We need a new toy for the big toy chain we supply: a battery-driven walking robot with two missile launchers on its shoulders. They take about 100,000 a year and reopen the price every autumn, so it has to leave our factory under 6 euros without cells, with room to go lower later. On a table or hard floor it should move forward at 30 mm/s or more, swing its arms, flash lights and make sounds. By itself it brings both launchers from upright to level and fires one missile from each, within 6 seconds of being switched on with fresh cells.

For the shelf, keep it under 280 mm tall with its arms down, under 250 mm wide and under 600 g with cells. It runs at 4.5 V on ordinary AA cells and should draw about 2.3 W in play. The cells may only be reachable with a tool, and nothing small may come loose when they're changed.

Kids will hold a leg, twist an arm or grab a launcher while it runs, and it has to shrug that off. Test loads are 20 N forward on a launcher, 20 N on a foot (forward or sideways) and 90 N pulling an arm straight out. A missile may carry 0.08 J at most, and it mustn't go off while a child is loading it or after the toy is switched off. The whole thing has to pass EN 71-1.

---

**What the brief loads**

Three loads size the structure. A sideways 20 N on a foot bends the hip, a forward 20 N on a foot bends the crankshaft, and 90 N tries to pull an arm off. The price sizes the rest: every motor, wire and separate tool has to justify itself.

**Shuffling, not stepping**

A robot that lifts its feet must first lean its weight over the standing one. The feet are centred 31 mm from the middle and are about 25 mm in half width, so that is a sideways shift of over 6 mm at each step, with heavy launchers on top. I keep all four wheels on the floor and slide the feet past each other.

A crank of 3 mm throw works each leg 25 mm above the hip, and the ankle lies 89 mm below it. The stride is 2 × 89 × 3/25 = 21 mm, two to a turn. With a stiff ankle the foot would tilt 7° and lift one wheel 6.5 mm over the 54.5 mm wheelbase. So a second bar, 12 mm behind the first, makes a parallelogram that keeps the sole level.

Each foot has two 14 mm wheels with 16 ratchet teeth and gravity pawls: it rolls forward and holds backward. A tooth is worth 2.75 mm of tread. At 65 rpm the toy makes 46 mm/s, or about 40 mm/s if every stride loses a whole tooth.

**Rods sized by a child's push**

Sideways, 20 N at 105 mm below the hip gives 2,100 N mm. On a 5 mm steel rod that is 171 MPa; on a 4 mm rod it would be 334 MPa, too near yield for cold-headed low-carbon steel. The outer leg shell has its own bearing on the rod, so the load need not pass through the thin bar.

When both feet are pushed forward at once, the opposed cranks nearly balance, and what is left does not slip the clutch. Then 20 N on a foot becomes up to 20 × 89/22 = 81 N at a crank pin. The pin stands 13.3 mm outside its bearing, which puts about 210 MPa in the 4 mm flatted crankshaft.

**One motor for everything**

A second motor for the launchers would add its own reduction and driver. A reversing motor with a shifting idler saves that, but the toy would stand still whenever the launchers move. One 130-size motor with an endless cam does both jobs, and the price settles it.

Four stages (10:30, 10:32, 10:36, 10:40) give 138:1. With 0.7 mN m at the motor and 90% a mesh, the crank gets 0.064 N m. At the worst crank angle that is 0.064/0.003 × 22/89 = 5.3 N at a foot, while rolling 5.7 N of weight should take under 1 N. Lifting the launchers needs an estimated 0.16 N m at the cam, or 0.045 N m at the crank. About 1.6 N is then left for walking, so it will slow a little.

If a leg is held, a dog clutch clicks over. Its spring gives 9.3 N, and 12 N as the teeth ride over, at a radius of 4.3 mm on flanks leaning 30°, so with friction it slips at about 0.12 N m. The arms need no drive of their own: a peg on top of each leg bar swings them about ±11°.

**Launchers that a hand can hold**

The cam turns once in 4.4 crank turns, or 4.0 s. It raises a lifter 11.5 mm, and a yoke lifts two racks that turn 16-tooth pinions of module 0.8. A quarter turn takes 10 mm of rack; the other 1.5 mm ensures that each launcher reaches its own stop.

With a rigid link, a child who holds one launcher would stop the other too and load the teeth with all that the clutch lets through. So each rack hangs on its own spring, preloaded to 8 N. Folded right back it gives 16 N, which is only 16 × 6.4/43 = 2.4 N at the barrel. The clutch may not slip in that case, so cam gear and timing gear have rounded tooth roots.

**Three motions through one shoulder**

The launcher sits between chest and arm. Its pinion is a hollow sleeve and the arm's spindle passes through it, so both turn on one axis within the width limit. A sprung cone joins arm to spindle: it holds about 0.05 N m and slips when the arm is twisted.

**Firing only when level**

A missile pushes a plunger back 18 mm until a sear catches its groove. The spring of 0.14 N/mm stores ½ × 0.14 × (19.8² − 1.8²) = 27 N mm, or 0.027 J. A fixed steel pin in the shoulder is both the launcher's stop and the sear's trip, so firing needs no second actuator. But the pin can't tell the motor's swing from a child's, nor the first swing from the next, and a trip that can may need an actuator after all.

Loading is done upright, with the sear clear of that pin. When switched off, the board keeps its own supply for up to 1.5 s and drives the launchers back to upright, in reverse if they were on their way to level.

**Shells, gears and rods at 100,000 a year**

At this volume injection moulding pays for nearly everything. Shells are ABS with 1.7 mm walls, split so that both halves draw straight, with a stepped seam. Red trim is moulded in red and cemented on, which avoids painting. Gears, cam, racks and wheels are acetal, which runs on steel in plain greased holes; ball bearings would not fit the price. Shafts with collars or flats are cold-headed steel, and plain ones are standard pins. Cranks, bars, racks, sleeves, bushes and wheels each fit both sides, which saves tools.

**Cells, board and wires**

Three AA cells lie across the back under a door. Its M2.5 screw is waisted and stays on the door. The board slides onto the gearbox's front and carries the chest lamp, so no wire goes to the chest shell. Four plugs serve supply, motor, cam switch and head. No wire crosses a moving joint. Motor, speaker, switches, lamps and connectors are bought.

**Building and opening it**

The gearbox is built first, then the legs are pushed onto its rods. It is laid into the open back shell after the yoke. Each shoulder comes as one unit: its fork hooks over the leg's peg and its bush swings into the torso's side. Then come the head, the last two plugs and the chest, with six screws from behind. The same six screws open it for repair.

**Check against the brief**

- Height with arms down: met, 250 mm against a limit of 280; loaded launchers reach 247 mm upright and 259 mm in mid-swing.
- Width: met, 220 mm of the 250 allowed.
- Mass: not shown yet. I estimate 580 g with cells, too near 600 g to settle it. The parts come to about 511 g, and three alkaline cells of 23 g add 69 g. The separate trip for the sears has to fit in the 20 g that are left, and the first mouldings have to be weighed; if they are heavier, walls must be thinned.
- Speed: about 40 mm/s by calculation; to be tested.
- Arm swing, lights and sounds: met, with ±11°, a lamp each in visor and chest, and a speaker in the head.
- Time to fire: one cycle is 4.0 s at rated speed; to be tested under load.
- Supply: 4.5 V met. The 2.3 W is to be tested; walking, I expect 0.4 A, or 1.8 W, but with the clutch slipping and sound and lamps on, 0.7 A, or 3.2 W. Whether a held leg counts as play is still to be asked of the buyer.
- Foot, 20 N: 171 MPa in the hip rod and 210 MPa in the crankshaft; the plastic around them is to be tested.
- Launcher, 20 N: 53 N on the stop pin; to be tested.
- Arm, 90 N: flanges carry it from arm to torso, by way of the hub's spring, pressed solid, and one screw in the spindle; to be tested.
- Held legs, arms and launchers: each has a slip or a spring; to be tested for wear.
- Missile energy: met, 0.027 J from the latch and 0.033 J if the plunger is pushed its full 20 mm and let go, where 0.08 J is the most.
- No firing while loading or switched off: missed. Left upright with the toy off, a launcher loads safely and holds its missile. But only a light spring keeps it upright, so a child who swings it level by hand fires it, and the yoke brings the other launcher level too. While the toy runs, the launchers pause upright for only 1.4 s, and a missile loaded then is fired at the next swing. If the cells are pulled out while it runs, or a leg is held as it is switched off, the launchers can stay level, where a missile does not latch and springs back out. None of this can stay: before release the sears need a trip separate from the stop pin, one that acts only in the first swing after switching on and stays withdrawn at all other times, also when the cells are gone. What drives it, what draws it back without power and where it fits in the shoulder are still to be worked out. The model doesn't have this trip yet: in it, the stop pin still trips the sears. It will add to the price, and the safety test has to judge it, including a hand still at the muzzle during that first swing.
- Cells behind a tool, nothing loose: met, with the captive screw.
- EN 71-1: to be tested, including the 62 mm missile in the small-parts gauge.
- 100,000 a year: the processes suit it.
- 6 euros: not costed, and neither is the room to go lower later. One motor, shared parts, unpainted trim and plain bearings serve it; the separate trip for the sears works against it and has to be costed too.

design.py (build123d, millimetres) builds the pieces and their assembly, and ends with product, the parts list, where each made piece names the folder of its shop programs. Its other words: bodies: what moves as one, the first standing still; joins: how the copies of a body hold; joints: a tree, each at 0 in the pose drawn; stops: copies that meet at the end of a range; loops: pins that close a linkage; couples: gears, screws, belts and cables; followers: pushed along until they touch; rolls: how it runs on the floor; springs: their two ends; cables: drawn only; order: each copy with the way it comes from, and how far; show: about six seconds of the product at work; set: formed after fitting; along: threaded on before the wire is fixed; beside: lies by the product; yearly: how many are made in a year; spec: the ratings, loads, sizes and flows of such a product; turn: leaves its place by turning; drives: what moves each axis. Part 1 of 3:

FILE: design.py
from bisect import bisect
from functools import cache
from itertools import accumulate
from math import acos, asin, atan, copysign, cos, degrees, hypot, pi, radians, sin, sqrt, tan

from build123d import *


# ---------------------------------------------------------------- mouldings and screws
WALL, DRAFT, RIB_DRAFT, RIB = 1.7, 1, 0.6, 1.5
LIP, LIP_PLAY = 0.8, 0.1  # the step that locates two halves
RUN, SLIDE = 0.12, 0.2  # play of steel in a moulding, and of one moulding in another
LOFT_STEPS = 24
SCREW_D, SCREW_HEAD, SCREW_LONG, SCREW_SHORT = 2.3, 4.4, 8, 6  # pan-head screws for plastics
PILOT, CLEAR, RECESS, POST, TUBE, SEAT, BORE_DEPTH = 1.85, 2.5, 4.9, 4.6, 7.2, 1.4, 15  # their holes, bosses and the floor under the head

# ---------------------------------------------------------------- axes: x to the robot's left, y to its back, z from the floor
SHOULDER_Z, HIP_Z, ANKLE_Z = 174, 115, 26
CRANK_Z, THROW, PEG_Z, BAR_PITCH = 140, 3, 152, 12  # crank, arm peg, and following bar behind the driving bar
LEG_X, LAUNCHER_X, FOREARM_X = 31, 46, 84  # seams of leg and launcher, axis of the forearm
ARM_LEAN, TILT = 25, 90
BARREL_Z = 43  # above the shoulder axis

# ---------------------------------------------------------------- sculpted forms
# The axes along, across and of the mould's pull; then rows: place along, from and to across, height on the minus and plus side of the parting, fullness.
CHEST_HALF = ((10, 123.5, 204, 32, 29, 2.7), (16, 131, 204.2, 31.5, 29, 2.7), (25, 141, 204.6, 30.3, 28.8, 2.6), (32, 145.5, 204.5, 29, 28.3, 2.4),
              (37, 147, 202.8, 27.5, 27.3, 2.2), (40.5, 147.5, 200.5, 26.3, 26.3, 2.05))
CHEST = ("xzy", *((-x, *rest) for x, *rest in CHEST_HALF[::-1]), (0, 120, 204, 32.5, 29, 2.7), *CHEST_HALF)
BELLY = ("zxy", (96, -9, 9, 8, 13, 3), (97.5, -14.5, 14.5, 13, 19, 3.4), (102, -16.7, 16.7, 17, 23, 3.8), (111, -16.8, 16.8, 20.5, 25, 3.8),
         (116, -18.1, 18.1, 22, 25, 3.5), (122, -22, 22, 23, 25, 3.1), (127, -27, 27, 23.5, 25, 2.8), (131, -31.5, 31.5, 23.5, 25, 2.7),
         (136, -33, 33, 23.5, 25, 2.7), (143, -33.8, 33.8, 23.5, 25, 2.7), (151, -36, 36, 23, 24, 2.6), (160, -36, 36, 21, 22, 2.5))
FIN = ("xzy", (17.5, 174, 210, 25.5, 25.5, 2.4), (23, 174, 209.7, 25.3, 25.3, 2.4), (27, 174, 206, 24.5, 24.5, 2.4), (30.5, 174, 200, 22, 22, 2.4))
FINS = {1: FIN, -1: ("xzy", *((-x, *rest) for x, *rest in FIN[:0:-1]))}
HELMET = ("zxy", (205, -7.5, 7.5, 12.5, 7, 2.1), (207, -12.7, 12.7, 16.5, 12.5, 2.1), (211, -17, 17, 19.5, 17, 2.1), (218, -20, 20, 21.5, 21, 2.2),
          (228, -20.8, 20.8, 22.5, 22.5, 2.3), (237, -18.6, 18.6, 20.3, 20.8, 2.3), (244, -13.3, 13.3, 15, 15.5, 2.2), (248, -7.3, 7.3, 8.5, 8.5, 2.1), (249.5, -2.5, 2.5, 3, 3, 2))
LEG = ("zyx", (12, -24, 27.5, 24.8, 22.7, 2.7), (27, -24, 27.5, 24.8, 22.7, 2.7), (39, -22.5, 26.5, 24.3, 21.8, 2.6), (51, -19.5, 23.5, 21.3, 17.8, 2.5), (62, -18.3, 21.5, 18.5, 15.2, 2.5),
       (76, -19.3, 21, 18.7, 14.5, 2.5), (87, -18.3, 21, 18.7, 14, 2.5), (97, -17.5, 21, 14.5, 13, 2.6), (107, -17, 21, 13.3, 11.8, 2.6), (115, -16, 20.5, 11.2, 10, 2.6),
       (122, -12.5, 16, 6.5, 7.3, 2.4), (126, -7.5, 9.5, 2.7, 4.2, 2.2), (127.5, -3, 4, 1.2, 1.8, 2))
FOOT = ("zyx", (2, -40.7, 42.2, 23.3, 23.3, 3), (5, -41, 42.5, 23.8, 23.8, 3), (10, -40, 42, 22.8, 22.8, 3), (16, -36, 40.5, 20.2, 20.2, 3), (23, -27, 29.5, 18.8, 18.8, 2.9),
        (29, -20, 20.5, 17.3, 17.3, 2.8), (33.5, -14, 18.5, 13.5, 13.5, 2.6), (36, -7, 16, 7, 7, 2.3))
BARREL = ("yzx", *((y, BARREL_Z - r, BARREL_Z + r, r, r, 2) for y, r in ((-41.5, 11.8), (-35, 14.3), (-24, 15.4), (-9, 15), (3, 12.8), (10, 9.3), (13, 5))))
SHOULDER = ("xzy", (51.7, -27, 27, 27, 27, 2), (57, -28.5, 28, 27.5, 27.5, 2.05), (61, -26.5, 28.5, 26.5, 26.5, 2.1), (64.5, -22.5, 28.3, 24.5, 25, 2.1),
            (69, -19.5, 26, 21.5, 22, 2.1), (73, -11, 22.5, 16.5, 16.5, 2.1), (76, -4, 17.5, 10, 10, 2))
UPPER_ARM = ("zxy", (-40, 76, 95, 9.5, 10, 2.1), (-31, 74.5, 95, 10, 11, 2.1), (-23, 70, 92.3, 10.3, 12, 2.1), (-12, 63, 87.3, 11, 13, 2.1), (0, 59, 80, 11, 12, 2.1), (8, 59, 73, 8, 8, 2.1))
FOREARM = ("zxy", *((z, FOREARM_X - r, FOREARM_X + r, r, r, 2.1) for z, r in ((-73.5, 15.5), (-69, 18.8), (-63, 20.8), (-53, 21.8), (-44, 20), (-37, 16.8), (-33.5, 13.5))))

# ---------------------------------------------------------------- torso; symmetric outlines are given by their right half
TORSO_SIDE, SIDE_WALL = CHEST_HALF[-1][0], 2.6  # thicker, since it carries the shoulder
TORSO_SCREWS = [(way * x, z) for x, z in ((27, 195), (16.9, 125), (8, 104)) for way in (1, -1)]
LENS_Z, LENS_D, LENS_FLANGE, RING_D, RING_Y = 169, 14, 16.6, 24.5, -33
NECK_D, NECK_FLANGE, NECK_BASE_D, NECK_Z = 22, 27, 34, 204.6
COLLAR_CENTRE_Z, COLLAR_RADII, COLLAR_ANGLE, COLLAR_PEGS = 215.5, (25.5, 35), 53, [(-17, 190.5), (17, 190.5)]
TRIM, GLUE, PEG_D = 1.3, 0.08, 2.4  # thickness of the red trim, its bond line and its pegs
SHIELD = [(8.5, 132, 2), (15, 140, 12), (27, 148, 20), (38.5, 155), (38.5, 186, 8), (30, 193), (22, 184, 20), (0, 177.5, 30)]
BELT = [(6, 99.5, 4), (13, 111, 10), (18.5, 123.5, 6), (36, 133), (36, 137.5), (9, 131.5, 3)]
BELLY_PLATE, BELLY_PLATE_Y, BELLY_PEGS = [(5, 117.3, 2), (8.2, 128, 1.5)], -24.2, [(-3, 123), (3, 123)]
TRIP_R, TRIP_D, TRIP_X = 20, 3, (32.4, 33.6, 47.8)  # head, shoulder and tip of the pin that stops the launcher and trips its sear

# ---------------------------------------------------------------- battery bay for three IEC LR6 (AA) cells, and the switch
CELL_D, CELL_L, CELL_PITCH, CELL_Y, BAY_Z = 14.3, 50.3, 14.6, 22.7, 153.5
BAY_X, BAY_H, BAY_FLOOR, BAY_WALL, PACK_Y, DOOR_T = 27.4, 44, 15.4, 1.6, 30.4, 1.6
BAY_LOW, BAY_TOP = BAY_Z - BAY_H / 2, BAY_Z + BAY_H / 2
DOOR_TABS, DOOR_SCREW, DOOR_EAR = (-12, 12), (0, BAY_TOP + 5), BAY_TOP + 10.5
CAPTIVE_D, CAPTIVE_PITCH, CAPTIVE_L, CAPTIVE_THREAD, CAPTIVE_WAIST = 2.5, 0.45, 8, 3, 1.9  # the door's captive M2.5 screw
NUT, NUT_Y = (5, 2), PACK_Y + DOOR_T - CAPTIVE_L  # ISO 4032 M2.5
CONTACT_T, CONTACT_H, CONTACT_W, TAG_W, TAG_L, TAG_OFF = 0.4, 11, 9, 3, 3, 2
CONTACT_X = BAY_X - CONTACT_T
SWITCH_AT, SWITCH_Y = (15, 185), 26

# ---------------------------------------------------------------- head
VISOR = [(0, 215.8, 6), (7.5, 220.7, 8), (16.3, 223, 3), (16.8, 234.2, 3), (0, 237.5, 60)]
CREST, CREST_SIDES = [(4, 239.5), (8.5, 245), (8.5, 253)], [(7.5, 238.9), (11.8, 243.2), (11.8, 253)]
EAR_Z = 227.5
HELMET_SCREWS, SPEAKER_Y, SPEAKER_Z, EYE_Y = [(-5.7, 208.6), (5.7, 208.6)], 12.5, 227.5, -10

# ---------------------------------------------------------------- legs and feet; x from the seam, minus is the inner side
KNEE_X, KNEE_Y, KNEE_Z, KNEE_PLATE, KNEE_GUARD = -2, -20.2, 74, (19, 13), [(0, 60, 14), (10, 63, 8), (13, 72)]
SHIN_EDGE = [(-40, 35.5), (-20, 34, 6), (-13, 27, 4), (-9, 18, 6), (9, 18, 6), (13, 37.5, 6), (40, 45), (40, 0), (-40, 0)]
LEG_SCREWS, BAR_PEGS = [(-11.5, 88), (-14.5, 39.5), (19.8, 49.5)], (48, 95)
TONGUE, TONGUE_W = [(-21, 27.5), (-18.3, 32.6, 1.5), (-12, 33.3), (-12, 27.5)], 12  # on the instep, under a notch in the shin
HEEL_R, HEEL_W, HEEL = 26, 19, (8, 21, 45.5)  # the cup that the shin's back edge swings round: radius, half width, front, foot and top
BAR_X, BAR_T, BAR_W, BAR_TOP_W, HIP_HUB_X, ROD_D, HIP_D = 24, 3, 7, 10, 19.5, 3, 5
CHANNEL_W, CHANNEL_H, CHANNEL_Z = 8, 3.4, (30, 104)  # the driving bar is a channel inside the leg
HIP_RODS = {0: HIP_D, BAR_PITCH: ROD_D}  # place and diameter of the hip rod and of the following bar's rod
SHOE = [(-50, 2.8), (50, 2.8), (50, 16.5), (28, 11.7, 20), (-27, 11.7, 8), (-32, 17.5, 6), (-50, 17.5)]
INSTEP = [(0, 20.5, 45), (14, 18, 8), (17, 15.4, 3), (24, 13.6), (24, 27.3), (14.8, 27.3), (12, 22.8, 3), (0, 24.2, 60)]
INSTEP_END = [(-50, 10), (-26.5, 10), (-12, 30), (-50, 30)]
INSTEP_TAB_Z = 22.2
FOOT_SCREWS = [(-31.8, 15.2), (20.3, 20.3)]
AXLES, WHEEL_R, WHEEL_SEAT, TYRE_W, RATCHET = (-24, 30.5), 7, 5, 8, (16, 4, 4.9, 0.7, 2.8)  # teeth, root, tip, thickness, width
PAWL_AT, PAWL_X, PAWL_T, PAWL_TURN = (7.5, 6.6), 4.6, 2.2, dict(zip(AXLES, (0, 45)))  # from the axle; the rear one is turned up out of the heel
PAWL_STOP, PAWL_LIFT = (-4.75, 2.2), 20  # a post over the pawl's back keeps it from falling over when the toy is upset
SOLE, SOLE_Z = (-19, 19, -37, 39.8, 17), 0.8
SHAFT_D, SHAFT_L, AXLE_L, ANKLE_PIN_L = 2, 24, 20, 28  # ISO 2338 pins

# ---------------------------------------------------------------- launchers; y and z from the shoulder axis
DISC_D, DISC_W, BORE, MUZZLE_Y = 54, 10.4, 5, -53
LAUNCHER_NECK = [(-14, 19), (10, 19), (7.5, 39), (-25, 39)]
BARREL_SCREWS, DISC_SCREWS, DISC_MEET = [(-30, BARREL_Z + 8.6), (-3, BARREL_Z + 8.6)], [(-8, -17), (18, 4)], -1.6
PLUNGER_Y, PLUNGER_D, PLUNGER_HEAD, COCKED, STROKE, BREECH_Y = -29, 7, 4, 18, 20, BARREL[-1][0] - WALL - 0.1  # the stroke runs on past the latch
SEAR_AT, SEAR_T, SEAR_LIFT, HOOK_Y, HOOK_CLEAR, RAMP = (-16, 36.8), 3, 7, -40, 1.5, 12
SEAR_BELLY = (-9, 24.8)  # where it meets its stop
SEAR_SPRING_Y, SEAR_SPRING_Z = -33, (30.8, 34.9)
MISSILE_D, MISSILE_L, GROOVE_D, TIP_D, TIP_L = 4.7, 45.7, 2.6, 10.5, 16
TIP_RIBS = [2.6 + 2.2 * k for k in range(5)]

# ---------------------------------------------------------------- arms; z from the shoulder axis along the arm
PAULDRON = {-1: [(53, 12.5), (58, 12, 3), (63, 4, 3), (68.5, 1.5, 3), (73, 9, 5), (80, 12), (80, 35), (53, 35)],
            1: [(53, 23.5), (58, 23, 3), (63, 19, 3), (68.5, 16, 3), (73, 14.5, 5), (80, 12), (80, 35), (53, 35)]}
HUB_X, HUB_D, HUB_L, HUB_FLANGE, SADDLE_X = 51.5, 12, 4, 17, 59.5  # the friction hub and the saddle under it
ARM_SCREWS, ARM_MEET = [(SADDLE_X, 11), (SADDLE_X, -11), (FOREARM_X + 10.5, -55)], -3
KNOB_Z, WRIST_Z, NOSE_D, NOSE_Z = -53, -77.5, 26, -77.5
SHOULDER_PLATE = [(53, 15), (70, 15), (72.5, 3, 6), (59, -27), (59, -32), (53, -32)]
FOREARM_BAND = [(-25, -34.5), (-25, -40), (-10, -40), (-7.5, -43.5), (7.5, -43.5), (10, -40), (25, -40), (25, -34.5)]
BLASTER_FIN = [(14, -61), (22.6, -61, 1.5), (22, -68, 8), (17.5, -73), (14, -73)]
CLAW = [(-11, 0), (-12, -3.5, 3), (-16.5, -9, 3), (-16, -15.5, 2), (-10, -16, 2), (-8.5, -9, 2), (-4.5, -5.5, 3), (1.5, -10.5, 6), (2, -16.5, 5), (-1.5, -20.3, 4),
        (-8.5, -22.5, 1.6), (-6.5, -27, 1.8), (3.5, -26, 4), (8.5, -20, 8), (12, -11.5, 8), (12, 0)]
CLAW_PALM = [(-20, 2), (-20, -10.5), (-6, -10.5), (-6, -17.5), (1, -17.5), (-4, -23), (-4, -30), (15, -30), (15, 2)]  # the part of it that stands higher
CLAW_W, CLAW_NECK, CLAW_KNUCKLES = 18, (14, 10), [(-3.5, -2.6, 4.4), (6.3, -11.5, 6)]

# ---------------------------------------------------------------- gearbox
MODULE, SHIFT, BACKLASH, FACE, CAM_FACE = 0.5, 0.3, 0.06, 2.5, 3
PINION, WHEELS = 10, (30, 32, 36, 40)  # four stages, 138:1
DOG_TEETH, TIMING_TEETH, CAM_TEETH = 15, (35, 16), 30  # 4.38 turns of the crank to one of the cam
SHAFT_LEAN = (24, 9, -10, 0)  # each shaft from the one below, forward of plumb
SHAFTS = list(accumulate(zip(WHEELS[::-1], SHAFT_LEAN), lambda at, stage: (
    at[0] - MODULE * (PINION + stage[0]) / 2 * sin(radians(stage[1])), at[1] + MODULE * (PINION + stage[0]) / 2 * cos(radians(stage[1]))), initial=(0, CRANK_Z)))
CRANK_AT, THIRD_AT, CAM_AT, FIRST_AT, MOTOR_AT = SHAFTS
CASE_X, CASE_WALL, CASE_BACK, CASE_FRONT = 13, 1.6, 9, -18
CASE = [(-5.5, 109.5, 3), (16, 109.5, 3), (16, 120, 3), (13.2, 126, 3), (13.2, 144.5, 4), (CASE_BACK, 149.8, 3), (CASE_BACK, 198.5, 3), (0, 198.5, 3), (-2, 193, 2),
        (CASE_FRONT, 193, 8), (CASE_FRONT, 127, 5), (-5.5, 121, 3)]
CASE_SCREWS = [(4.7, 194.3), (5.2, 165), (-11.2, 131.3), (5, 124.5)]
MOTOR_X, PINION_X, FIRST_X, SECOND_X, THIRD_X, OUTPUT_X, DOG_X, TIMING_X, CAM_GEAR_X = 3.4, 8, 4.9, 1.8, -2.2, -1.9, -10.5, -10.5, -10.6
PINION_L, THIRD_PINION_L, OUTPUT_W, HUB = 3.5, 4.5, 3, 0.3
DOGS, DOG_H, DOG_R = 6, 0.8, (3.3, 5.3)
CRANKSHAFT_D, CRANK_FLAT, CRANK_JOURNAL, CRANK_X, CRANK_DISC_X, CRANK_PIN_D = 4, 1.5, 7, -DOG_X, 21.5, 3.5  # one flat clocks both cranks and the dog
SHAFT_ENDS = {THIRD_AT: SHAFT_L - CASE_X - 1, FIRST_AT: CASE_X + 1.4}  # the gear shafts' left ends; the end that takes the load stands in a boss outside the wall
CAMSHAFT_D, MOTOR_CRADLE = 2.5, 5  # the camshaft carries cam and lifter outside its bearing; the cradle's ribs lie so far over and under the motor's axis
COLLARS = {HIP_D: (6.8, 1.6), ROD_D: (4.2, 1.2), CAMSHAFT_D: (3.7, 1)}  # headed on the rods and the camshaft, as the stop of their press fits
CAM_X, CAM_W, CAM_BASE, CAM_NOSE = 15.8, 3.8, 4, 7.5
LIFTER_X, LIFTER_T, LIFTER_POST, LEDGE_TOP, WASHER = 19.8, 3, (-2.2, 185.8), 181.1, (3.2, 7, 0.5)  # ISO 7089 M3 washers
BOARD_Y, BOARD_T, BOARD_AT, BOARD = -19.8, 1.2, (-5.5, 166), (34, 36)  # on the gearbox's front, with the chest lamp on it
BOARD_LOW, BOARD_TOP = BOARD_AT[1] - BOARD[1] / 2, BOARD_AT[1] + BOARD[1] / 2
BOARD_R, PIN_HOLE, LEAD_HOLE, CAM_SWITCH_AT = 1.5, 0.7, 0.9, (-11.8, 187.35)
CRANKSHAFT_L, CAMSHAFT_L, HIP_ROD_L, FOLLOWING_ROD_L = 2 * CRANK_DISC_X, CASE_X + LIFTER_X + LIFTER_T + 0.4, 77, 2 * (BAR_X + BAR_T) + 0.6
ZH_PITCH, ZH_HIGH, ZH_BACK, ZH_MOUTH, ZH_PLUG = 1.5, 3.7, -1.5, 4.5, 6.3  # JST ZH side-entry sockets: pitch, height, and back, mouth and end of the plug from the pins
SOCKETS = {"Supply": (3, (-13, 13.5), 0), "Head": (4, (-5.2, 13.5), 0), "Cam switch": (2, (2, 13.5), 0), "Motor": (2, (-12.5, 2), 90)}  # ways, place on the board, turn
LED_LEADS = (-1.27, 1.27)

# ---------------------------------------------------------------- tilt yoke and shoulders
TILT_MODULE, TILT_TEETH, RACK_PLAY = 0.8, 16, 0.1
TILT_R = TILT_MODULE * TILT_TEETH / 2
LIFT = radians(TILT) * TILT_R
YOKE_Y, YOKE_T, RACK_X = CASE_BACK + 0.25, 2.5, (31.6, 36.2)
STEM_X, STEM_Z, CROSSBAR_Z, YOKE_ARM_Z = 6.5, (162, 199.5), (176, 186), (168.7, 177.7)  # the stem runs between rails in the torso's back
OVERRUN = 1.5  # the cam lifts this much more than the racks can follow, so each launcher reaches its own stop
CAM_LIFT = LIFT + OVERRUN
LINK_X, LINK_Y, LINK_Z = sum(RACK_X) / 2, YOKE_Y + YOKE_T, (171.2, 193)  # a link spring, between the yoke's finger and the top of the rack's window
RACK_WINDOW, RACK_BACK, RACK_END = 2.75, 16, 2.2  # half the window's width, the rack's back, and its bars below and above the window
RETURN_X, RETURN_Y, RETURN_Z = LIFTER_X + LIFTER_T / 2, 11, (132.5, 162)
ANCHOR_X = 25.2  # the return spring's post ends so near the torso's wall that its hook is shut in
FORK_X, SLEEVE_X, SLEEVE_FLANGE_X, JOURNAL_D, HEXAGON, SPINDLE_D, CONE = 27.9, 31.2, 36.5, 13, 10, 7, (6.4, 10)
BUSH, BUSH_FLANGE, SLEEVE_FLANGE_D = [(10.2, -10.2, 10), (10.2, 4, 10), (7, 23.6, 4)], 1.6, 16  # the shoulder bush, from the shoulder axis
HUB_SPRING_L = 6.8

# ---------------------------------------------------------------- springs: wire, outside diameter, active coils, free and fitted length
SPRINGS = {"clutch": (0.7, 5.6, 5, 12, CRANK_X - OUTPUT_X - OUTPUT_W), "return": (0.45, 4.4, 19, 15.5, RETURN_Z[1] - RETURN_Z[0]),
           "link": (0.55, 4.8, 17, 34.8, LINK_Z[1] - LINK_Z[0]), "hub": (1, 6.9, 3, 9.1, HUB_SPRING_L), "firing": (0.45, 5.8, 17, 38, BREECH_Y - PLUNGER_Y - PLUNGER_HEAD),
           "sear": (0.3, 3.2, 8, 9.8, SEAR_SPRING_Z[1] - SEAR_SPRING_Z[0]), "cell": (0.5, 4.8, 3, 6.3, 2 * CONTACT_X - CELL_L)}

# ---------------------------------------------------------------- bought units
MOTOR_D, MOTOR_FLATS, MOTOR_L, MOTOR_CAP, MOTOR_BOSS, MOTOR_TAGS = 20.1, 15.1, 25, 5, 6.1, 6.6
SPEAKER_D, LED_D = 28, 5
SWITCH_SIZE, SWITCH_TRAVEL, SWITCH_PINS = (12.7, 6.9, 8), 4, (-4.7, 0, 4.7)
MICRO_HOLES, MICRO_PINS, MICRO_HINGE, MICRO_T, MICRO_LEVER = (-3.25, 3.25), (-5.08, 0, 5.08), (-5.4, 5.3), 5.8, (2, 3.8, 12.5)  # the lever at its stop, as pressed and at rest


# ---------------------------------------------------------------- shapes that many pieces use
def spot(axis, along, u=0, v=0):
    """A point at (u, v) in the view along an axis: (y, z) for x, (x, z) for y, (x, y) for z."""
    return Vector({"x": (along, u, v), "y": (u, along, v), "z": (u, v, along)}[axis])


def view(axis, along=0):
    """The sketch plane of that view."""
    return {"x": Plane.YZ.offset(along), "y": Plane.XZ.offset(-along), "z": Plane.XY.offset(along)}[axis]


def outline(points, radius=0):
    """A polygon with rounded corners; a third number gives a corner a radius of its own."""
    turn = sum(a[0] * b[1] - a[1] * b[0] for a, b in zip(points, points[1:] + points[:1]))
    with BuildSketch() as sketch:
        Polygon(*[p[:2] for p in (points if turn > 0 else points[::-1])], align=None)
        corners = [(u, v, own[0] if own else radius) for u, v, *own in points]
        for size in sorted({r for _, _, r in corners if r}):
            fillet([c for c in sketch.vertices() if any(r == size and hypot(c.X - u, c.Y - v) < 1e-6 for u, v, r in corners)], size)
    return sketch.sketch


def symmetric(points):
    """An outline from its right half."""
    return outline([*points, *((-u, *rest) for u, *rest in points[::-1] if u)])


def box(u0, u1, v0, v1, radius=0):
    return outline([(u0, v0), (u1, v0), (u1, v1), (u0, v1)], radius)


def circle(at, d):
    with BuildSketch() as round_:
        with Locations(at):
            Circle(d / 2)
    return round_.sketch


def hexagon(across, turn=0, at=(0, 0)):
    return outline([swung((at[0] + across / sqrt(3), at[1]), turn + 60 * k, at) for k in range(6)])


def grown(sketch, amount):
    with BuildSketch() as larger:
        add(sketch)
        offset(amount=amount)
    return larger.sketch


def prism(sketch, axis, start, end, taper=0):
    """A sketch drawn from start to end along an axis; it narrows by taper degrees on the way."""
    plane, way = view(axis, start), spot(axis, end - start)
    with BuildPart() as drawn:
        with BuildSketch(plane):
            add(sketch)
        extrude(amount=way.dot(plane.z_dir))
        if taper:
            draft([f for f in drawn.faces() if abs(f.normal_at().dot(plane.z_dir)) < 0.5], Plane(plane.origin, z_dir=way), taper)
    return drawn.part


def rod(axis, at, start, end, d, taper=0):
    """A round of diameter d at start; it narrows by taper degrees a side toward end."""
    length, plane = abs(end - start), Plane(spot(axis, start, *at), x_dir=spot(axis, 0, 3, 1), z_dir=spot(axis, end - start))
    return Solid.make_cone(d / 2, d / 2 - length * tan(radians(taper)), length, plane) if taper else Solid.make_cylinder(d / 2, length, plane)


def rib(axis, u0, u1, v0, v1, tip, root):
    """A rib with the given rectangle at its tip, thicker toward its root."""
    return prism(box(u0, u1, v0, v1), axis, tip, root, -RIB_DRAFT)


def block(x0, x1, y0, y1, z0, z1):
    return Solid.make_box(abs(x1 - x0), abs(y1 - y0), abs(z1 - z0), Plane((min(x0, x1), min(y0, y1), min(z0, z1))))


def turned(profile, axis, at=(0, 0), pull=None, side=1):
    """A body of revolution from (along, radius[, corner radius]) points; with a pull, only its half on that side of the parting."""
    facing = spot(pull or {"x": "y", "y": "z", "z": "x"}[axis], side)
    with BuildPart() as round_:
        with BuildSketch(Plane(spot(axis, 0, *at), x_dir=spot(axis, 1), z_dir=facing)):
            add(outline(profile))
        revolve(axis=Axis(spot(axis, 0, *at), spot(axis, 1)), revolution_arc=180 if pull else 360)
    return round_.part


def beyond(axis, side, at=0):
    """All that lies on one side of a parting plane."""
    return prism(box(-400, 400, -400, 400), axis, at, at + side * 400)


def swung(point, degrees, about=(0, 0)):
    a, (u, v) = radians(degrees), (point[0] - about[0], point[1] - about[1])
    return about[0] + u * cos(a) - v * sin(a), about[1] + u * sin(a) + v * cos(a)


def eased(rows, s):
    """The row at s, on curves that pass through the given rows and never overshoot them."""
    k = min(max(bisect([r[0] for r in rows], s) - 1, 0), len(rows) - 2)
    h = rows[k + 1][0] - rows[k][0]
    t, out = min(max((s - rows[k][0]) / h, 0), 1), []
    for i in range(1, len(rows[0])):
        rate = [(rows[j + 1][i] - rows[j][i]) / (rows[j + 1][0] - rows[j][0]) for j in (max(k - 1, 0), k, min(k + 1, len(rows) - 2))]
        p, q = (2 * a * b / (a + b) if a * b > 0 else 0 for a, b in zip(rate, rate[1:]))
        out.append((1 + 2 * t) * (1 - t) ** 2 * rows[k][i] + t * (1 - t) ** 2 * h * p + t * t * (3 - 2 * t) * rows[k + 1][i] + t * t * (t - 1) * h * q)
    return out


@cache
def stations(rows, depth):
    """Evenly spaced rows of the surface that lies depth under the skin (over it, if negative)."""
    first, last, fine = rows[0][0] + depth, rows[-1][0] - depth, []
    for k in range(121):
        s = first + (last - first) * (1 - cos(k * pi / 120)) / 2
        ball = [(eased(rows, s + depth * cos(j * pi / 16)), depth * sin(j * pi / 16)) for j in range(17)]
        ball = [(r, d) for j, (r, d) in enumerate(ball) if rows[0][0] - 1e-6 <= s + depth * cos(j * pi / 16) <= rows[-1][0] + 1e-6]
        pick = min if depth > 0 else max
        low, *rest = (pick(way * r[i] - d for r, d in ball) for i, way in enumerate((-1, 1, 1, 1)))
        middle = (rest[0] - low) / 2
        fine.append((s, min(-low, middle - 0.6), max(rest[0], middle + 0.6), max(rest[1], 0.6), max(rest[2], 0.6), eased(rows, s)[4]))
    run = [0, *accumulate(hypot(b[0] - a[0], max(abs(v - u) for u, v in zip(a[1:5], b[1:5]))) for a, b in zip(fine, fine[1:]))]
    return [eased(tuple((at, *row) for at, row in zip(run, fine)), run[-1] * k / LOFT_STEPS) for k in range(LOFT_STEPS + 1)]


@cache
def body(form, side, depth=0, past=0):
    """One half of a sculpted form, depth under its skin, reaching past the parting. Its sides and ends have draft."""
    (along, across, pull), rows = form[0], stations(form[1:], depth)
    slope, sections = tan(radians(DRAFT)), []
    for k, (s, a0, a1, *heights, n) in enumerate(rows):
        high, half, tilt = heights[side > 0] + past, (a1 - a0) / 2, slope * (1 - 2 * k / (len(rows) - 1))
        lean, fine = min(slope * high, 0.3 * half), []
        for j in range(201):
            c, rise = cos(j * pi / 200), sin(j * pi / 200) ** (2 / n) if 0 < j < 200 else 0
            fine.append(((half - lean * rise) * copysign(abs(c) ** (2 / n), c), high * rise))
        run = [0, *accumulate(sqrt((b[0] - a[0]) ** 2 / half + (b[1] - a[1]) ** 2 / high) for a, b in zip(fine, fine[1:]))]
        curve = [(at, *p) for at, p in zip(run, fine)]
        even = [eased(curve, run[-1] * j / 10) for j in range(11)]
        place = lambda u, v: spot(along, tilt * v) + spot(across, u) + spot(pull, side * v)
        origin = spot(along, s - tilt * past) + spot(across, a0 + half) + spot(pull, -side * past)
        ends = [place(-lean / high, way) * even[1][1] for way in (1, -1)]
        sections.append(Wire([Edge.make_spline([origin + place(*p) for p in even], ends, parameters=list(range(11)), scale=False)]))
    skin = Shell.make_loft(sections).face()
    arches, rims = (skin.edges().sort_by(lambda e: side * (e @ 0.5).dot(spot(pull, 1)))[k:k + 2] for k in (2, 0))
    chords = [Edge.make_line(e @ 0, e @ 1) for e in arches]
    flats = [Face(Wire(edges)) for edges in ([arches[0], chords[0]], [arches[1], chords[1]], [*rims, *chords])]
    return Solid(Shell([skin, *flats])).fix()


def pad(form, side, height, sketch):
    """A panel that stands proud of a form's skin inside an outline."""
    return body(form, side, -height) & prism(sketch, form[0][2], -side, side * 40, RIB_DRAFT)


def rim(form, side, depth, height):
    """The form's outline in the parting, depth inside the skin, drawn toward that side."""
    pull = spot(form[0][2], side)
    floor = body(form, side, depth).faces().filter_by(GeomType.PLANE).sort_by(lambda f: f.center().dot(pull))[0]
    return Solid.extrude(floor, pull * height)


def seam(male):
    """Depth under the skin, height and mode of the lip on one half, or of its rebate in the other."""
    return ((WALL + LIP_PLAY) / 2, -LIP, Mode.ADD) if male else ((WALL - LIP_PLAY) / 2, LIP + LIP_PLAY, Mode.SUBTRACT)


def inside(fittings, core, axis, side):
    """Bosses and ribs, ended in the middle of the wall."""
    with BuildPart() as trimmed:
        add(fittings)
        add(beyond(axis, side, side * 1.2) - core, mode=Mode.SUBTRACT)
    return trimmed.solids()


def boss(axis, at, tip, side, d, bore=0, end=None):
    """A drafted boss from its tip toward the wall on that side, with a drafted bore and a lead-in; a bore with an end has its size there."""
    mouth = bore if end is None else bore + 2 * abs(end - tip) * tan(radians(RIB_DRAFT))
    with BuildPart() as stud:
        add(rod(axis, at, tip, side * 45, d, -RIB_DRAFT))
        if bore:
            add(rod(axis, at, tip, tip + side * BORE_DEPTH if end is None else end, mouth, RIB_DRAFT), mode=Mode.SUBTRACT)
            add(rod(axis, at, tip, tip + side * 0.4, mouth + 0.4, 40), mode=Mode.SUBTRACT)
    return stud.part


def lead_in(axis, at, mouth, side, d):
    """The chamfer at the mouth of a bore that runs toward that side."""
    return rod(axis, at, mouth, mouth + side * 0.7, d + 0.9, 40)


def screw_boss(axis, at, side, head, meet=0):
    """The tube that takes a screw's head, or the post that takes its thread."""
    return boss(axis, at, meet, side, TUBE) if head else boss(axis, at, meet, side, POST, PILOT + 0.05)


def tie(axis, at, side, angle, reach=6.5, half=2.6):
    """A web that closes the slit between a boss and the wall beside it."""
    corners = [swung((at[0] + u, at[1] + v), angle, at) for u, v in ((1.4, -half), (reach, -half), (reach, half), (1.4, half))]
    return prism(outline(corners), axis, side * 1.3, side * 45, -RIB_DRAFT)


def recess(axis, at, side, meet=0):
    return rod(axis, at, meet + side * SEAT, side * 45, RECESS, -RIB_DRAFT) + rod(axis, at, meet - side * 0.2, meet + side * 2, CLEAR)


def teeth(count, module=MODULE, missing=(), shifted=True, round_root=False):
    """Involute spur teeth of 20 degrees, one of them on +x; if shifted, pinions are shifted out and wheels in."""
    shift = (SHIFT if count < 17 else -SHIFT) * (shifted and module == MODULE)
    pressure, pitch = radians(20), module * count / 2
    base, root, tip = pitch * cos(pressure), pitch + (shift - 1.25) * module, pitch + (shift + 1) * module
    involute = lambda a: tan(a) - a
    half = lambda r: degrees((pi / 2 + 2 * shift * tan(pressure)) / count - BACKLASH / pitch / 2 + involute(pressure) - involute(acos(min(base / r, 1))))
    foot = max(base, root + module / 2 if round_root else root)
    radii = foot, (foot + tip) / 2, tip
    at = lambda r, way, n=0: swung((r, 0), 360 * n / count + way * half(r))
    with BuildLine() as tooth:
        for way in (-1, 1):
            ThreePointArc(*(at(r, way) for r in radii))
            if root < base and not round_root:
                Line(at(root, way), at(base, way))
        Line(at(tip, -1), at(tip, 1))
        if round_root:
            ThreePointArc(at(foot, 1), swung((root, 0), 180 / count), at(foot, -1, 1))
        else:
            Line(at(root, 1), at(root, -1, 1))
    with BuildSketch() as gear:
        make_face([edge.rotate(Axis.Z, 360 * k / count) for k in range(count) for edge in tooth.edges()])
        for k in missing:
            gap = [swung((r, 0), 360 * (k + way / 2) / count) for r, way in ((root, -1), (tip + 1, -1), (tip + 1, 1), (root, 1))]
            add(outline(gap), mode=Mode.SUBTRACT)
    return gear.sketch


def other_hand(part):
    with BuildPart() as mirrored:
        add(part)
        mirror(about=Plane.YZ, mode=Mode.REPLACE)
    return mirrored.part


# ---------------------------------------------------------------- torso
def collar_outline(more=0):
    with BuildSketch() as collar:
        with Locations((0, COLLAR_CENTRE_Z)):
            Circle(COLLAR_RADII[1] + more)
            Circle(COLLAR_RADII[0] - more, mode=Mode.SUBTRACT)
        apex = (0, COLLAR_CENTRE_Z + more)
        add(outline([apex, *(swung((0, apex[1] - 80), a, apex) for a in (-COLLAR_ANGLE, COLLAR_ANGLE))]), mode=Mode.INTERSECT)
    return collar.sketch


@cache
def torso_form(side, depth=0, past=0):
    """Chest, belly, the drum under the neck and the two fins beside it."""
    r, top, apex = NECK_BASE_D / 2 - depth, NECK_Z - depth, (0, COLLAR_CENTRE_Z + 0.5 + depth)
    with BuildPart() as form:
        add(body(CHEST, side, depth, past))
        add(body(BELLY, side, depth, past))
        add(turned([(190, 0), (190, r), (top - 0.5, r, 0 if depth else 0.8), (top, 0)], "z", (0, -side * past), "y", side))
        for way, fin in FINS.items():
            edge = [swung((0, apex[1] - reach), way * COLLAR_ANGLE, apex) for reach in (15, 45)]
            add(body(fin, side, depth, past) & prism(outline([*edge, (edge[1][0], 215), (edge[0][0], 215)]), "y", -side * 2, side * 30, RIB_DRAFT))
    return form.part


def torso_notches(side):
    """Openings on the seam: neck with its keys, shoulder bushes, hip trunnions and the slots of the driving bars."""
    cuts = [rod("z", (0, 0), 199, 207, NECK_D + 0.2), block(-NECK_D / 2 - 2.2, NECK_D / 2 + 2.2, -1.6, 1.6, 199, 207)]
    hips = [(y, HIP_Z + up * half, r) for up in (1, -1) for y, half, r in ((-4.5, 4.4, 4), (0, 4.5, 0), (BAR_PITCH + 3.4, 3.3, 3))[::up]]
    for way in (1, -1):
        cuts += [prism(grown(symmetric([(y, SHOULDER_Z + z, r) for y, z, r in BUSH]), SLIDE / 2), "x", way * 37, way * 43), prism(outline(hips), "x", way * 13.5, way * 22.5),
                 rib("y", way * (BAR_X - 0.25), way * (BAR_X + BAR_T + 0.25), 119, 133, side * (BAR_TOP_W / 2 + 2.8), -side * 2)]
    return cuts


def torso_half(side, fittings, features):
    with BuildPart() as shell:
        add(torso_form(side))
        add(pad(BELLY, side, 1.1, symmetric(BELT)))
        add(features)
        depth, height, mode = seam(side > 0)
        for form in (CHEST, BELLY):
            add(rim(form, side, depth, height), mode=mode)
        add(torso_form(side, WALL, LIP + 0.5), mode=Mode.SUBTRACT)
        fittings += [screw_boss("y", at, side, side > 0) for at in TORSO_SCREWS]
        fittings += [tie("y", at, side, copysign(48, at[0]) - 90, half=2.6 if side > 0 else 1.6) for at in TORSO_SCREWS[2:4]]
        fittings += [rib("y", way * (TORSO_SIDE - SIDE_WALL), way * (TORSO_SIDE + 2), 144, 206, side * 1.3, side * 30) for way in (1, -1)]
        add(inside(fittings, torso_form(side, WALL / 2), "y", side))
        add(torso_notches(side), mode=Mode.SUBTRACT)
    return shell.part


def make_torso_front():
    features = [pad(CHEST, -1, 0.7, symmetric(SHIELD)),
                rod("y", (0, LENS_Z), RING_Y - 0.5, -24, RING_D - 0.6, -DRAFT),  # seat of the ring
                prism(grown(symmetric(BELLY_PLATE), 2), "y", BELLY_PLATE_Y - 2, -20, -8)]  # frame of the belly plate
    rails, edge = BOARD_Y - BOARD_T - RIB - 0.1, BOARD_AT[0] - BOARD[0] / 2 - SLIDE
    fittings = [rib("y", -8, 8, BOARD_LOW - RIB, BOARD_LOW, rails, -40), rib("y", 1, 10, BOARD_TOP, BOARD_TOP + RIB, rails, -40),  # bear on the gearbox
                rib("y", edge - RIB, edge, 153, 159, BOARD_Y, -40)]  # keeps the board in its rails
    with BuildPart() as front:
        add(torso_half(-1, fittings, features))
        add([prism(grown(symmetric(BELLY_PLATE), 0.15), "y", BELLY_PLATE_Y, -30), rod("y", (0, LENS_Z), RING_Y - 0.5, -20, LED_D + 1.2, -8),
             *(rod("y", at, -32, -15, PEG_D + 0.1, -RIB_DRAFT) for at in COLLAR_PEGS + BELLY_PEGS)], mode=Mode.SUBTRACT)
    return front.part


def cell_z(k):
    return BAY_Z + (k - 1) * CELL_PITCH


CONTACTS = [(-1, cell_z(0), 1), (1, cell_z(0.5), 2), (-1, cell_z(1.5), 2), (1, cell_z(2), 1)]  # end of the bay, height, cells spanned


def bay_pocket(more=0):
    return prism(box(-BAY_X - more, BAY_X + more, BAY_LOW - more, BAY_TOP + more, 0.5 + more), "y", BAY_FLOOR - more, 36, -RIB_DRAFT)


def door_catches():
    """The rooms under the two ledges that hold the door's tabs; they open to the inside."""
    return [rib("y", x - 2.7, x + 2.7, BAY_LOW - 1.7, BAY_LOW + 0.1, PACK_Y + 0.1, BAY_FLOOR - 3) for x in DOOR_TABS]


def switch_pocket(more=0):
    x, z = SWITCH_AT
    return rib("y", x - 6.2 - more, x + 6.2 + more, z - 3.3 - more, z + 3.3 + more, SWITCH_Y + 1.4 - more, 36)


def switch_room():
    (x, z), (long, wide, _) = SWITCH_AT, SWITCH_SIZE
    return rib("y", x - long / 2, x + long / 2, z - wide / 2, z + wide / 2, SWITCH_Y, SWITCH_Y - 6)


def door_slot(more=0):
    """Room for the end of the captive screw while the door slides on."""
    (x, z), half = DOOR_SCREW, CAPTIVE_D / 2 + 0.25 + more
    return prism(box(x - half, x + half, z - half, z + half + 2, half - 0.1), "y", NUT_Y + NUT[1] + 1.2 - more, 36, -RIB_DRAFT)


def tilt_guides(way):
    """Ribs of the torso's back on one side: rails of the yoke's stem, the channel of a rack, and a stop beside the gearbox."""
    rail, behind, floor = STEM_X + 0.15, YOKE_Y + YOKE_T + 0.25, RACK_BACK + 0.15
    ribs = [rib("y", way * 3.5, way * (3.5 + RIB), 152, BAY_TOP, behind, BAY_FLOOR - 1),
            rib("y", way * rail, way * (rail + RIB), 150.5, CROSSBAR_Z[0] - CAM_LIFT - 0.5, CASE_BACK + 0.1, BAY_FLOOR - 1),
            rib("y", way * rail, way * (rail + RIB), CROSSBAR_Z[1] + 0.3, 197, CASE_BACK + 0.1, 35),
            rib("y", way * (CASE_X + 0.15), way * (CASE_X + 0.15 + RIB), 193.5, 197, CASE_BACK - 4, 35),
            rib("y", way * (LINK_X - RIB / 2), way * (LINK_X + RIB / 2), 152, 197, floor, 35)]
    channel = prism(box(way * (RACK_X[0] - 0.15), way * (RACK_X[1] + 0.15), 150, 200), "y", floor + 0.1, behind - 1, -DRAFT)
    return ribs + [rib("y", way * (BAY_X + 1), way * TORSO_SIDE, z, z + RIB, behind + 1.2, 35) - channel for z in (166, 183)]


def make_torso_back():
    (sx, sz), (long, wide, _), edge = SWITCH_AT, SWITCH_SIZE, 2.9
    pack = symmetric([(BAY_X + edge, BAY_LOW - edge, 3.5), (BAY_X + edge, BAY_TOP + edge, 3.5), (6, BAY_TOP + edge, 1), (4.5, DOOR_EAR, 4)])
    features = [prism(pack, "y", PACK_Y + DOOR_T, 2, -RIB_DRAFT), rib("y", sx - 8, sx + 8, sz - 5, sz + 5, SWITCH_Y + 3, 20)]
    fittings = [bay_pocket(BAY_WALL), boss("y", DOOR_SCREW, NUT_Y - 0.5, 1, NUT[0] + 3.8), *tilt_guides(1), *tilt_guides(-1),
                rib("y", sx - long / 2 - RIB, sx + long / 2 + RIB, sz - wide / 2 - RIB, sz + wide / 2 + RIB, SWITCH_Y - 5, 35)]
    ridges = [prism(outline([(BAY_FLOOR + y, cell_z(k) + z) for y, z in ((-0.5, -2), (4.5, -0.55), (4.5, 0.55), (-0.5, 2))]), "x", -21, 21) for k in (0.5, 1.5)]  # between the cells
    slots = []
    for way, z, cells in CONTACTS:  # each contact stands between two ribs, with its tag in a slot
        half, tag = (CONTACT_W + (cells - 1) * CELL_PITCH) / 2, z - way * TAG_OFF * (cells == 1)
        ridges += [block(way * (BAY_X - 1.1), way * (BAY_X + 0.5), BAY_FLOOR - 0.5, BAY_FLOOR + 3, z + up * half, z + up * (half + RIB)) for up in (1, -1)]
        slots += [block(way * (BAY_X - 1.1), way * BAY_X, BAY_FLOOR - 3, BAY_FLOOR + 0.1, tag - TAG_W / 2, tag + TAG_W / 2)]
    door_seat = prism(door_outline(0.15) + box(-BAY_X - 1.35, BAY_X + 1.35, BAY_TOP, BAY_TOP + 15), "y", PACK_Y, 36)
    nut_seat = [door_slot(), rod("y", DOOR_SCREW, NUT_Y, PACK_Y, CAPTIVE_D + 0.2), prism(hexagon(NUT[0] - 0.04, at=DOOR_SCREW), "y", NUT_Y + NUT[1], NUT_Y - 1)]
    switch_seat = [switch_room(), switch_pocket(), block(sx - 4.4, sx + 4.4, SWITCH_Y - 1, 36, sz - 1.9, sz + 1.9)]
    with BuildPart() as back:
        add(torso_half(1, fittings, features))
        add([bay_pocket() - ridges, door_seat, *door_catches(), *slots, *nut_seat, *switch_seat, *(recess("y", at, 1) for at in TORSO_SCREWS)], mode=Mode.SUBTRACT)
    return back.part


def door_outline(more=0):
    x, low = BAY_X + 1.2 + more, BAY_LOW - 1.2 - more
    notch = [(DOOR_TABS[1] - 3.6 + more, low), (DOOR_TABS[1] - 3.6 + more, BAY_LOW + 0.3 - more), (DOOR_TABS[1] + 3.6 - more, BAY_LOW + 0.3 - more), (DOOR_TABS[1] + 3.6 - more, low)]
    return symmetric([*notch, (x, low, 2), (x, BAY_TOP + 2.6, 2), (5.7, BAY_TOP + 2.6, 1), (4.2, DOOR_EAR - 0.3, 3.7)])


def make_battery_door():
    """The screw is wound through its tapped hole once; after that its waist turns free there, and head and thread keep it on the door."""
    with BuildPart() as door:
        add(prism(door_outline(), "y", PACK_Y, PACK_Y + DOOR_T))
        for x in DOOR_TABS:
            add(prism(outline([(PACK_Y, BAY_LOW - 1.4), (PACK_Y - 1.2, BAY_LOW - 1.4, 0.4), (PACK_Y - 1.2, BAY_LOW + 1.8), (PACK_Y, BAY_LOW + 2.5)]), "x", x - 2.5, x + 2.5))
        for k in range(4):  # thumb grip
            add(prism(box(-7, 7, BAY_TOP - 4 - 2.5 * k, BAY_TOP - 2.9 - 2.5 * k, 0.5), "y", PACK_Y + 1, PACK_Y + DOOR_T + 0.4))
        add(rod("y", DOOR_SCREW, PACK_Y - 1, 36, CAPTIVE_D), mode=Mode.SUBTRACT)  # tapped M2.5
    return door.part


def make_collar():
    """The red collar and the dished ring round the chest lens."""
    face, r = RING_Y - 0.5, RING_D / 2
    with BuildPart() as collar:
        add(pad(CHEST, -1, TRIM + GLUE, collar_outline()))
        add(prism(outline([(face - 2, LENS_Z + r - 2.5), (face - 2, LENS_Z + r - 0.5), (face + 2, LENS_Z + r + 2), (face + 6, LENS_Z + r + 2), (face + 6, LENS_Z + r - 2.5)]),
                  "x", -6, 6))  # bridge to the ring
        add(body(CHEST, -1, -GLUE), mode=Mode.SUBTRACT)
        add(rod("y", (0, LENS_Z), face, -20, RING_D - 0.3, -DRAFT), mode=Mode.SUBTRACT)
        add(turned([(face, r), (face - 2.5, r - 0.1, 0.8), (face - 2.7, r - 2, 0.5), (face - 2, LENS_D / 2 + 0.1), (face - 1.1, LENS_D / 2 + 0.1),
                    (face - 1.1, LENS_FLANGE / 2 + 0.1), (face, LENS_FLANGE / 2 + 0.1)], "y", (0, LENS_Z)))
        add([rod("y", at, -40, -23.5, PEG_D) & body(CHEST, -1, -TRIM / 2) for at in COLLAR_PEGS])
    return collar.part


def make_chest_lens():
    r = LENS_D / 2
    with BuildPart() as lens:
        with BuildSketch(Plane.XZ):
            with BuildLine():
                Polyline((r, 2.2), (r, 1), (LENS_FLANGE / 2, 1), (LENS_FLANGE / 2, 0), (r - 1.4, 0), (r - 1.5, 1.6))
                TangentArc((0, 3.6), (r - 1.5, 1.6), tangent=(1, 0))
                Line((0, 3.6), (0, 5))
                TangentArc((0, 5), (r, 2.2), tangent=(1, 0))
            make_face()
        revolve(axis=Axis.Z)
    return lens.part


def make_belly_plate():
    with BuildPart() as plate:
        add(prism(symmetric(BELLY_PLATE), "y", BELLY_PLATE_Y, BELLY_PLATE_Y - 2.2))
        fillet(plate.faces().sort_by(Axis.Y)[0].edges(), 0.8)
        add([rod("y", at, BELLY_PLATE_Y - 1, BELLY_PLATE_Y + 3, PEG_D) for at in BELLY_PEGS])
    return plate.part


# ---------------------------------------------------------------- head
@cache
def helmet_form(side, depth=0, past=0):
    """The helmet with its ears and neck; below the skin the neck is open."""
    ear = [(12, 0), (12, 6.9 - depth), (23.4 - depth, 6.5 - depth, 0 if depth else 1.5), (23.9 - depth, 0)]
    low, r = NECK_Z - WALL - 1.8 - 3 * bool(depth), NECK_D / 2 - depth
    with BuildPart() as form:
        add(body(HELMET, side, depth, past))
        for way in (1, -1):
            add(turned([(way * x, *rest) for x, *rest in ear], "x", (-side * past, EAR_Z), "y", side))
        add(turned([(low, 0), (low, r), (211, r), (211, 0)], "z", (0, -side * past), "y", side))
    return form.part


def helmet_half(side, fittings, features):
    under = NECK_Z - WALL - 0.6
    with BuildPart() as shell:
        add(helmet_form(side))
        add(pad(HELMET, side, 0.3, symmetric(CREST_SIDES)))
        add(pad(HELMET, side, 0.7, symmetric(CREST)))
        add([turned([(way * 15, 0), (way * 15, 9.7), (way * 21.7, 9.5, 1.5), (way * 22.1, 0)], "x", (0, EAR_Z), "y", side) for way in (1, -1)])  # rings round the ears
        add(rod("z", (0, 0), under - 3, under + 1, NECK_FLANGE) & rib("y", -20, 20, under - 1.6, under - 0.15, side * 14, 0))  # flange
        add(block(-NECK_D / 2 - 2, NECK_D / 2 + 2, 0, side * 1.5, under - 1, NECK_Z - 0.5))  # keys against turning
        add(features)
        depth, height, mode = seam(side > 0)
        add(rim(HELMET, side, depth, height), mode=mode)
        add(helmet_form(side, WALL, LIP + 0.5), mode=Mode.SUBTRACT)
        add(inside(fittings + [screw_boss("y", at, side, side > 0) for at in HELMET_SCREWS], helmet_form(side, WALL / 2), "y", side))
    return shell.part


def visor_window(play=0.15):
    return prism(grown(symmetric(VISOR), play) if play else symmetric(VISOR), "y", -6 if play else EYE_Y - 1, -30, RIB_DRAFT)

def make_helmet_front():
    with BuildPart() as front:
        add(helmet_half(-1, [], [pad(HELMET, -1, 0.6, grown(symmetric(VISOR), 1.2))]))
        add(visor_window(), mode=Mode.SUBTRACT)
    return front.part


def make_helmet_back():
    at = (0, SPEAKER_Z)
    ledge = rod("y", at, SPEAKER_Y, 30, SPEAKER_D + 2, -DRAFT) - rod("y", at, SPEAKER_Y, 30, SPEAKER_D - 3.5, DRAFT)
    guides = [rod("y", swung((0, SPEAKER_Z + SPEAKER_D / 2 + 0.9), a, at), SPEAKER_Y - 2, 30, 1.6, -RIB_DRAFT) for a in (0, 120, 240)]
    with BuildPart() as back:
        add(helmet_half(1, [ledge, *guides], []))
        add([recess("y", screw, 1) for screw in HELMET_SCREWS], mode=Mode.SUBTRACT)
        add([rod("y", swung((0, SPEAKER_Z + r), 360 * k / count, at), SPEAKER_Y + 1, 30, 2) for r, count in ((0, 1), (4.3, 6), (8.6, 12)) for k in range(count)], mode=Mode.SUBTRACT)
    return back.part


def make_visor():
    with BuildPart() as visor:
        add(body(HELMET, -1, -0.3) & visor_window(0))
        add(body(HELMET, -1, WALL + GLUE) & prism(box(-10, 10, 214.5, 239, 4), "y", EYE_Y - 1, -30, RIB_DRAFT))  # flange, cemented behind the window
        add(body(HELMET, -1, WALL + 1.2, 1), mode=Mode.SUBTRACT)
        add(boss("y", (0, EAR_Z), EYE_Y - 1, -1, LED_D + 2.4, LED_D + 0.04, -22) & body(HELMET, -1, WALL))  # socket of the lamp
    return visor.part


# ---------------------------------------------------------------- legs and feet
def knee_outline(more=0):
    return box(KNEE_X - KNEE_PLATE[0] / 2 - more, KNEE_X + KNEE_PLATE[0] / 2 + more, KNEE_Z - KNEE_PLATE[1] / 2 - more, KNEE_Z + KNEE_PLATE[1] / 2 + more, 6 + more)


def knee_notch():
    return block(-2.6, 2.6, -24, -15, KNEE_Z - 0.8, KNEE_Z + 0.8)


def tongue_notch():
    return prism(box(-30, -16, 30, 35.4), "x", -TONGUE_W / 2 - 0.7, TONGUE_W / 2 + 0.7)


def leg_openings(side):
    """The arch over the foot, and in the inner half the window for the bars and their hubs"""
    edge = BAR_TOP_W / 2 + 0.4
    window = [(-edge, HIP_Z - 5.3, 1), (BAR_PITCH + 4, HIP_Z - 5.3, 3.8), (BAR_PITCH + 4, HIP_Z + 5.3, 3.8), (edge, HIP_Z + 5.3, 1), (edge, 132), (-edge, 132)]
    return [prism(outline(points), "x", -side * 2, side * 45, -RIB_DRAFT) for points in ([SHIN_EDGE] if side > 0 else [SHIN_EDGE, window])]


@cache
def leg_half(side):
    bar = BAR_X - LEG_X
    fittings = [screw_boss("x", at, side, side < 0) for at in LEG_SCREWS]
    if side < 0:
        fittings += [boss("x", (0, z), bar, side, 5.4, ROD_D + 0.05) for z in BAR_PEGS] + [tie("x", at, side, 180 * (at[0] < 0), 9) for at in LEG_SCREWS]
    else:
        fittings += [boss("x", (0, z), bar + BAR_T, side, 4.2) + rod("x", (0, z), bar + BAR_T + 0.2, bar - 2.5, ROD_D + 0.03, RIB_DRAFT) for z in BAR_PEGS]
        fittings += [boss("x", (0, HIP_Z), bar + BAR_T + 0.6, side, HIP_D + 3.6, HIP_D + RUN, HIP_ROD_L / 2 + 0.3 - LEG_X)]  # the shell's own bearing on the hip rod
        fittings += [rib("x", -0.55, 0.55, low, top, bar + BAR_T + 1, 20) for low, top in ((BAR_PEGS[1], HIP_Z - HIP_D / 2 - 1), (HIP_Z + HIP_D / 2 + 1, HIP_Z + 9))]  # its gussets
        fittings += [boss("x", (BAR_PITCH, HIP_Z), bar + BAR_T + 0.7, side, 3.6)]  # keeps the following bar on its rod
    discs = [((0, ANKLE_Z + 2.7), 19, 26.1 if side < 0 else 23.9), ((0, KNEE_Z + 2), 14, 20.2 if side < 0 else 16.1)]
    with BuildPart() as shell:
        add(body(LEG, side))
        add(pad(LEG, side, 0.7, outline([(-30, 67), (-10, 72, 8), (30, 72), (30, 79), (-10, 79, 8), (-30, 74)])))  # band round the knee
        add(pad(LEG, side, 0.6, outline([(-30, 13), (35, 13), (35, 47), (14, 43, 10), (4, 37, 10), (-12, 36, 10), (-30, 42)])))  # cuff of the shin
        add(body(LEG, side, -0.4) & prism(symmetric(KNEE_GUARD), "y", -30, -8))
        if side > 0:
            add(pad(LEG, side, 1.2, circle((0, HIP_Z - 3), 18)))
        for at, d, high in discs:
            add(turned([(side * 5, 0), (side * 5, d / 2 + 0.4), (side * (high - 0.3), d / 2, 0.8), (side * high, 0)], "x", at))
        roof = outline([(0, KNEE_Y), (side * 16, KNEE_Y + 2.4), (side * 16, -8), (0, -8)])
        add(prism(knee_outline(1.8), "y", KNEE_Y - 1, -12, -12) & prism(roof, "z", 55, 95))  # frame of the knee plate
        depth, height, mode = seam(side < 0)
        add(rim(LEG, side, depth, height), mode=mode)
        add(body(LEG, side, WALL, LIP + 0.5), mode=Mode.SUBTRACT)
        add(inside(fittings, body(LEG, side, WALL / 2), "x", side))
        add([*leg_openings(side), knee_notch(), tongue_notch()], mode=Mode.SUBTRACT)
        if side < 0:
            add([recess("x", at, side) for at in LEG_SCREWS], mode=Mode.SUBTRACT)
    return shell.part


def make_left_leg_inner():
    return leg_half(-1)


def make_left_leg_outer():
    return leg_half(1)


def make_right_leg_inner():
    return other_hand(leg_half(-1))


def make_right_leg_outer():
    return other_hand(leg_half(1))


def make_knee_plate():
    """A domed plate whose tab goes into the leg's seam; turned over, it fits the other leg."""
    with BuildPart() as plate:
        add(prism(outline([(-16, KNEE_Y + 2.3), (0, KNEE_Y - 0.1), (16, KNEE_Y + 2.3), (16, KNEE_Y + 0.9), (0, KNEE_Y - 2.1, 40), (-16, KNEE_Y + 0.9)]), "z", 55, 95))
        add(prism(knee_outline(), "y", -30, -10), mode=Mode.INTERSECT)
        add(block(-2.5, 2.5, KNEE_Y - 1, KNEE_Y + 2.8, KNEE_Z - 0.7, KNEE_Z + 0.7))
        add(prism(symmetric([(0, KNEE_Y - 1.1), (0.5, KNEE_Y - 2)]), "z", 55, 95), mode=Mode.SUBTRACT)  # the leg's seam runs on across it
    return plate.part


def foot_notches():
    return [prism(box(*SOLE), "z", 0, 4.6), block(-1.6, 1.6, -33, -22, INSTEP_TAB_Z - 0.9, INSTEP_TAB_Z + 0.9)]


def pawl_pivot(axle):
    return swung((axle + PAWL_AT[0], WHEEL_R + PAWL_AT[1]), PAWL_TURN[axle], (axle, WHEEL_R))


def foot_window():  # for the bars
    return prism(outline([(-5.7, 31), (BAR_PITCH + 4.8, 31), (BAR_PITCH + 6.8, HEEL[2] + 2), (-5.7, HEEL[2] + 2)], 1), "x", 2, BAR_X - LEG_X - 0.8, RIB_DRAFT)


@cache
def foot_form(side, depth=0, past=0):
    """The foot, and its heel cup, which is round about the ankle so that the gap to the shin never closes; the shin's edge stays 12 over the heel."""
    (front, low, top), r, wide = HEEL, HEEL_R - depth, HEEL_W - depth
    cup = [(-past, 0), (-past, r), (wide * 0.62, r - 1.2, 14 - depth), (wide, r - 8.5, 8 - depth), (wide, 0)]
    with BuildPart() as form:
        add(turned([(side * x, *rest) for x, *rest in cup], "x", (0, ANKLE_Z)))
        add(prism(box(front + depth, 40, low + depth, top - depth, 1), "x", -side * 2, side * 25, DRAFT), mode=Mode.INTERSECT)
        add(body(FOOT, side, depth, past))
    return form.part
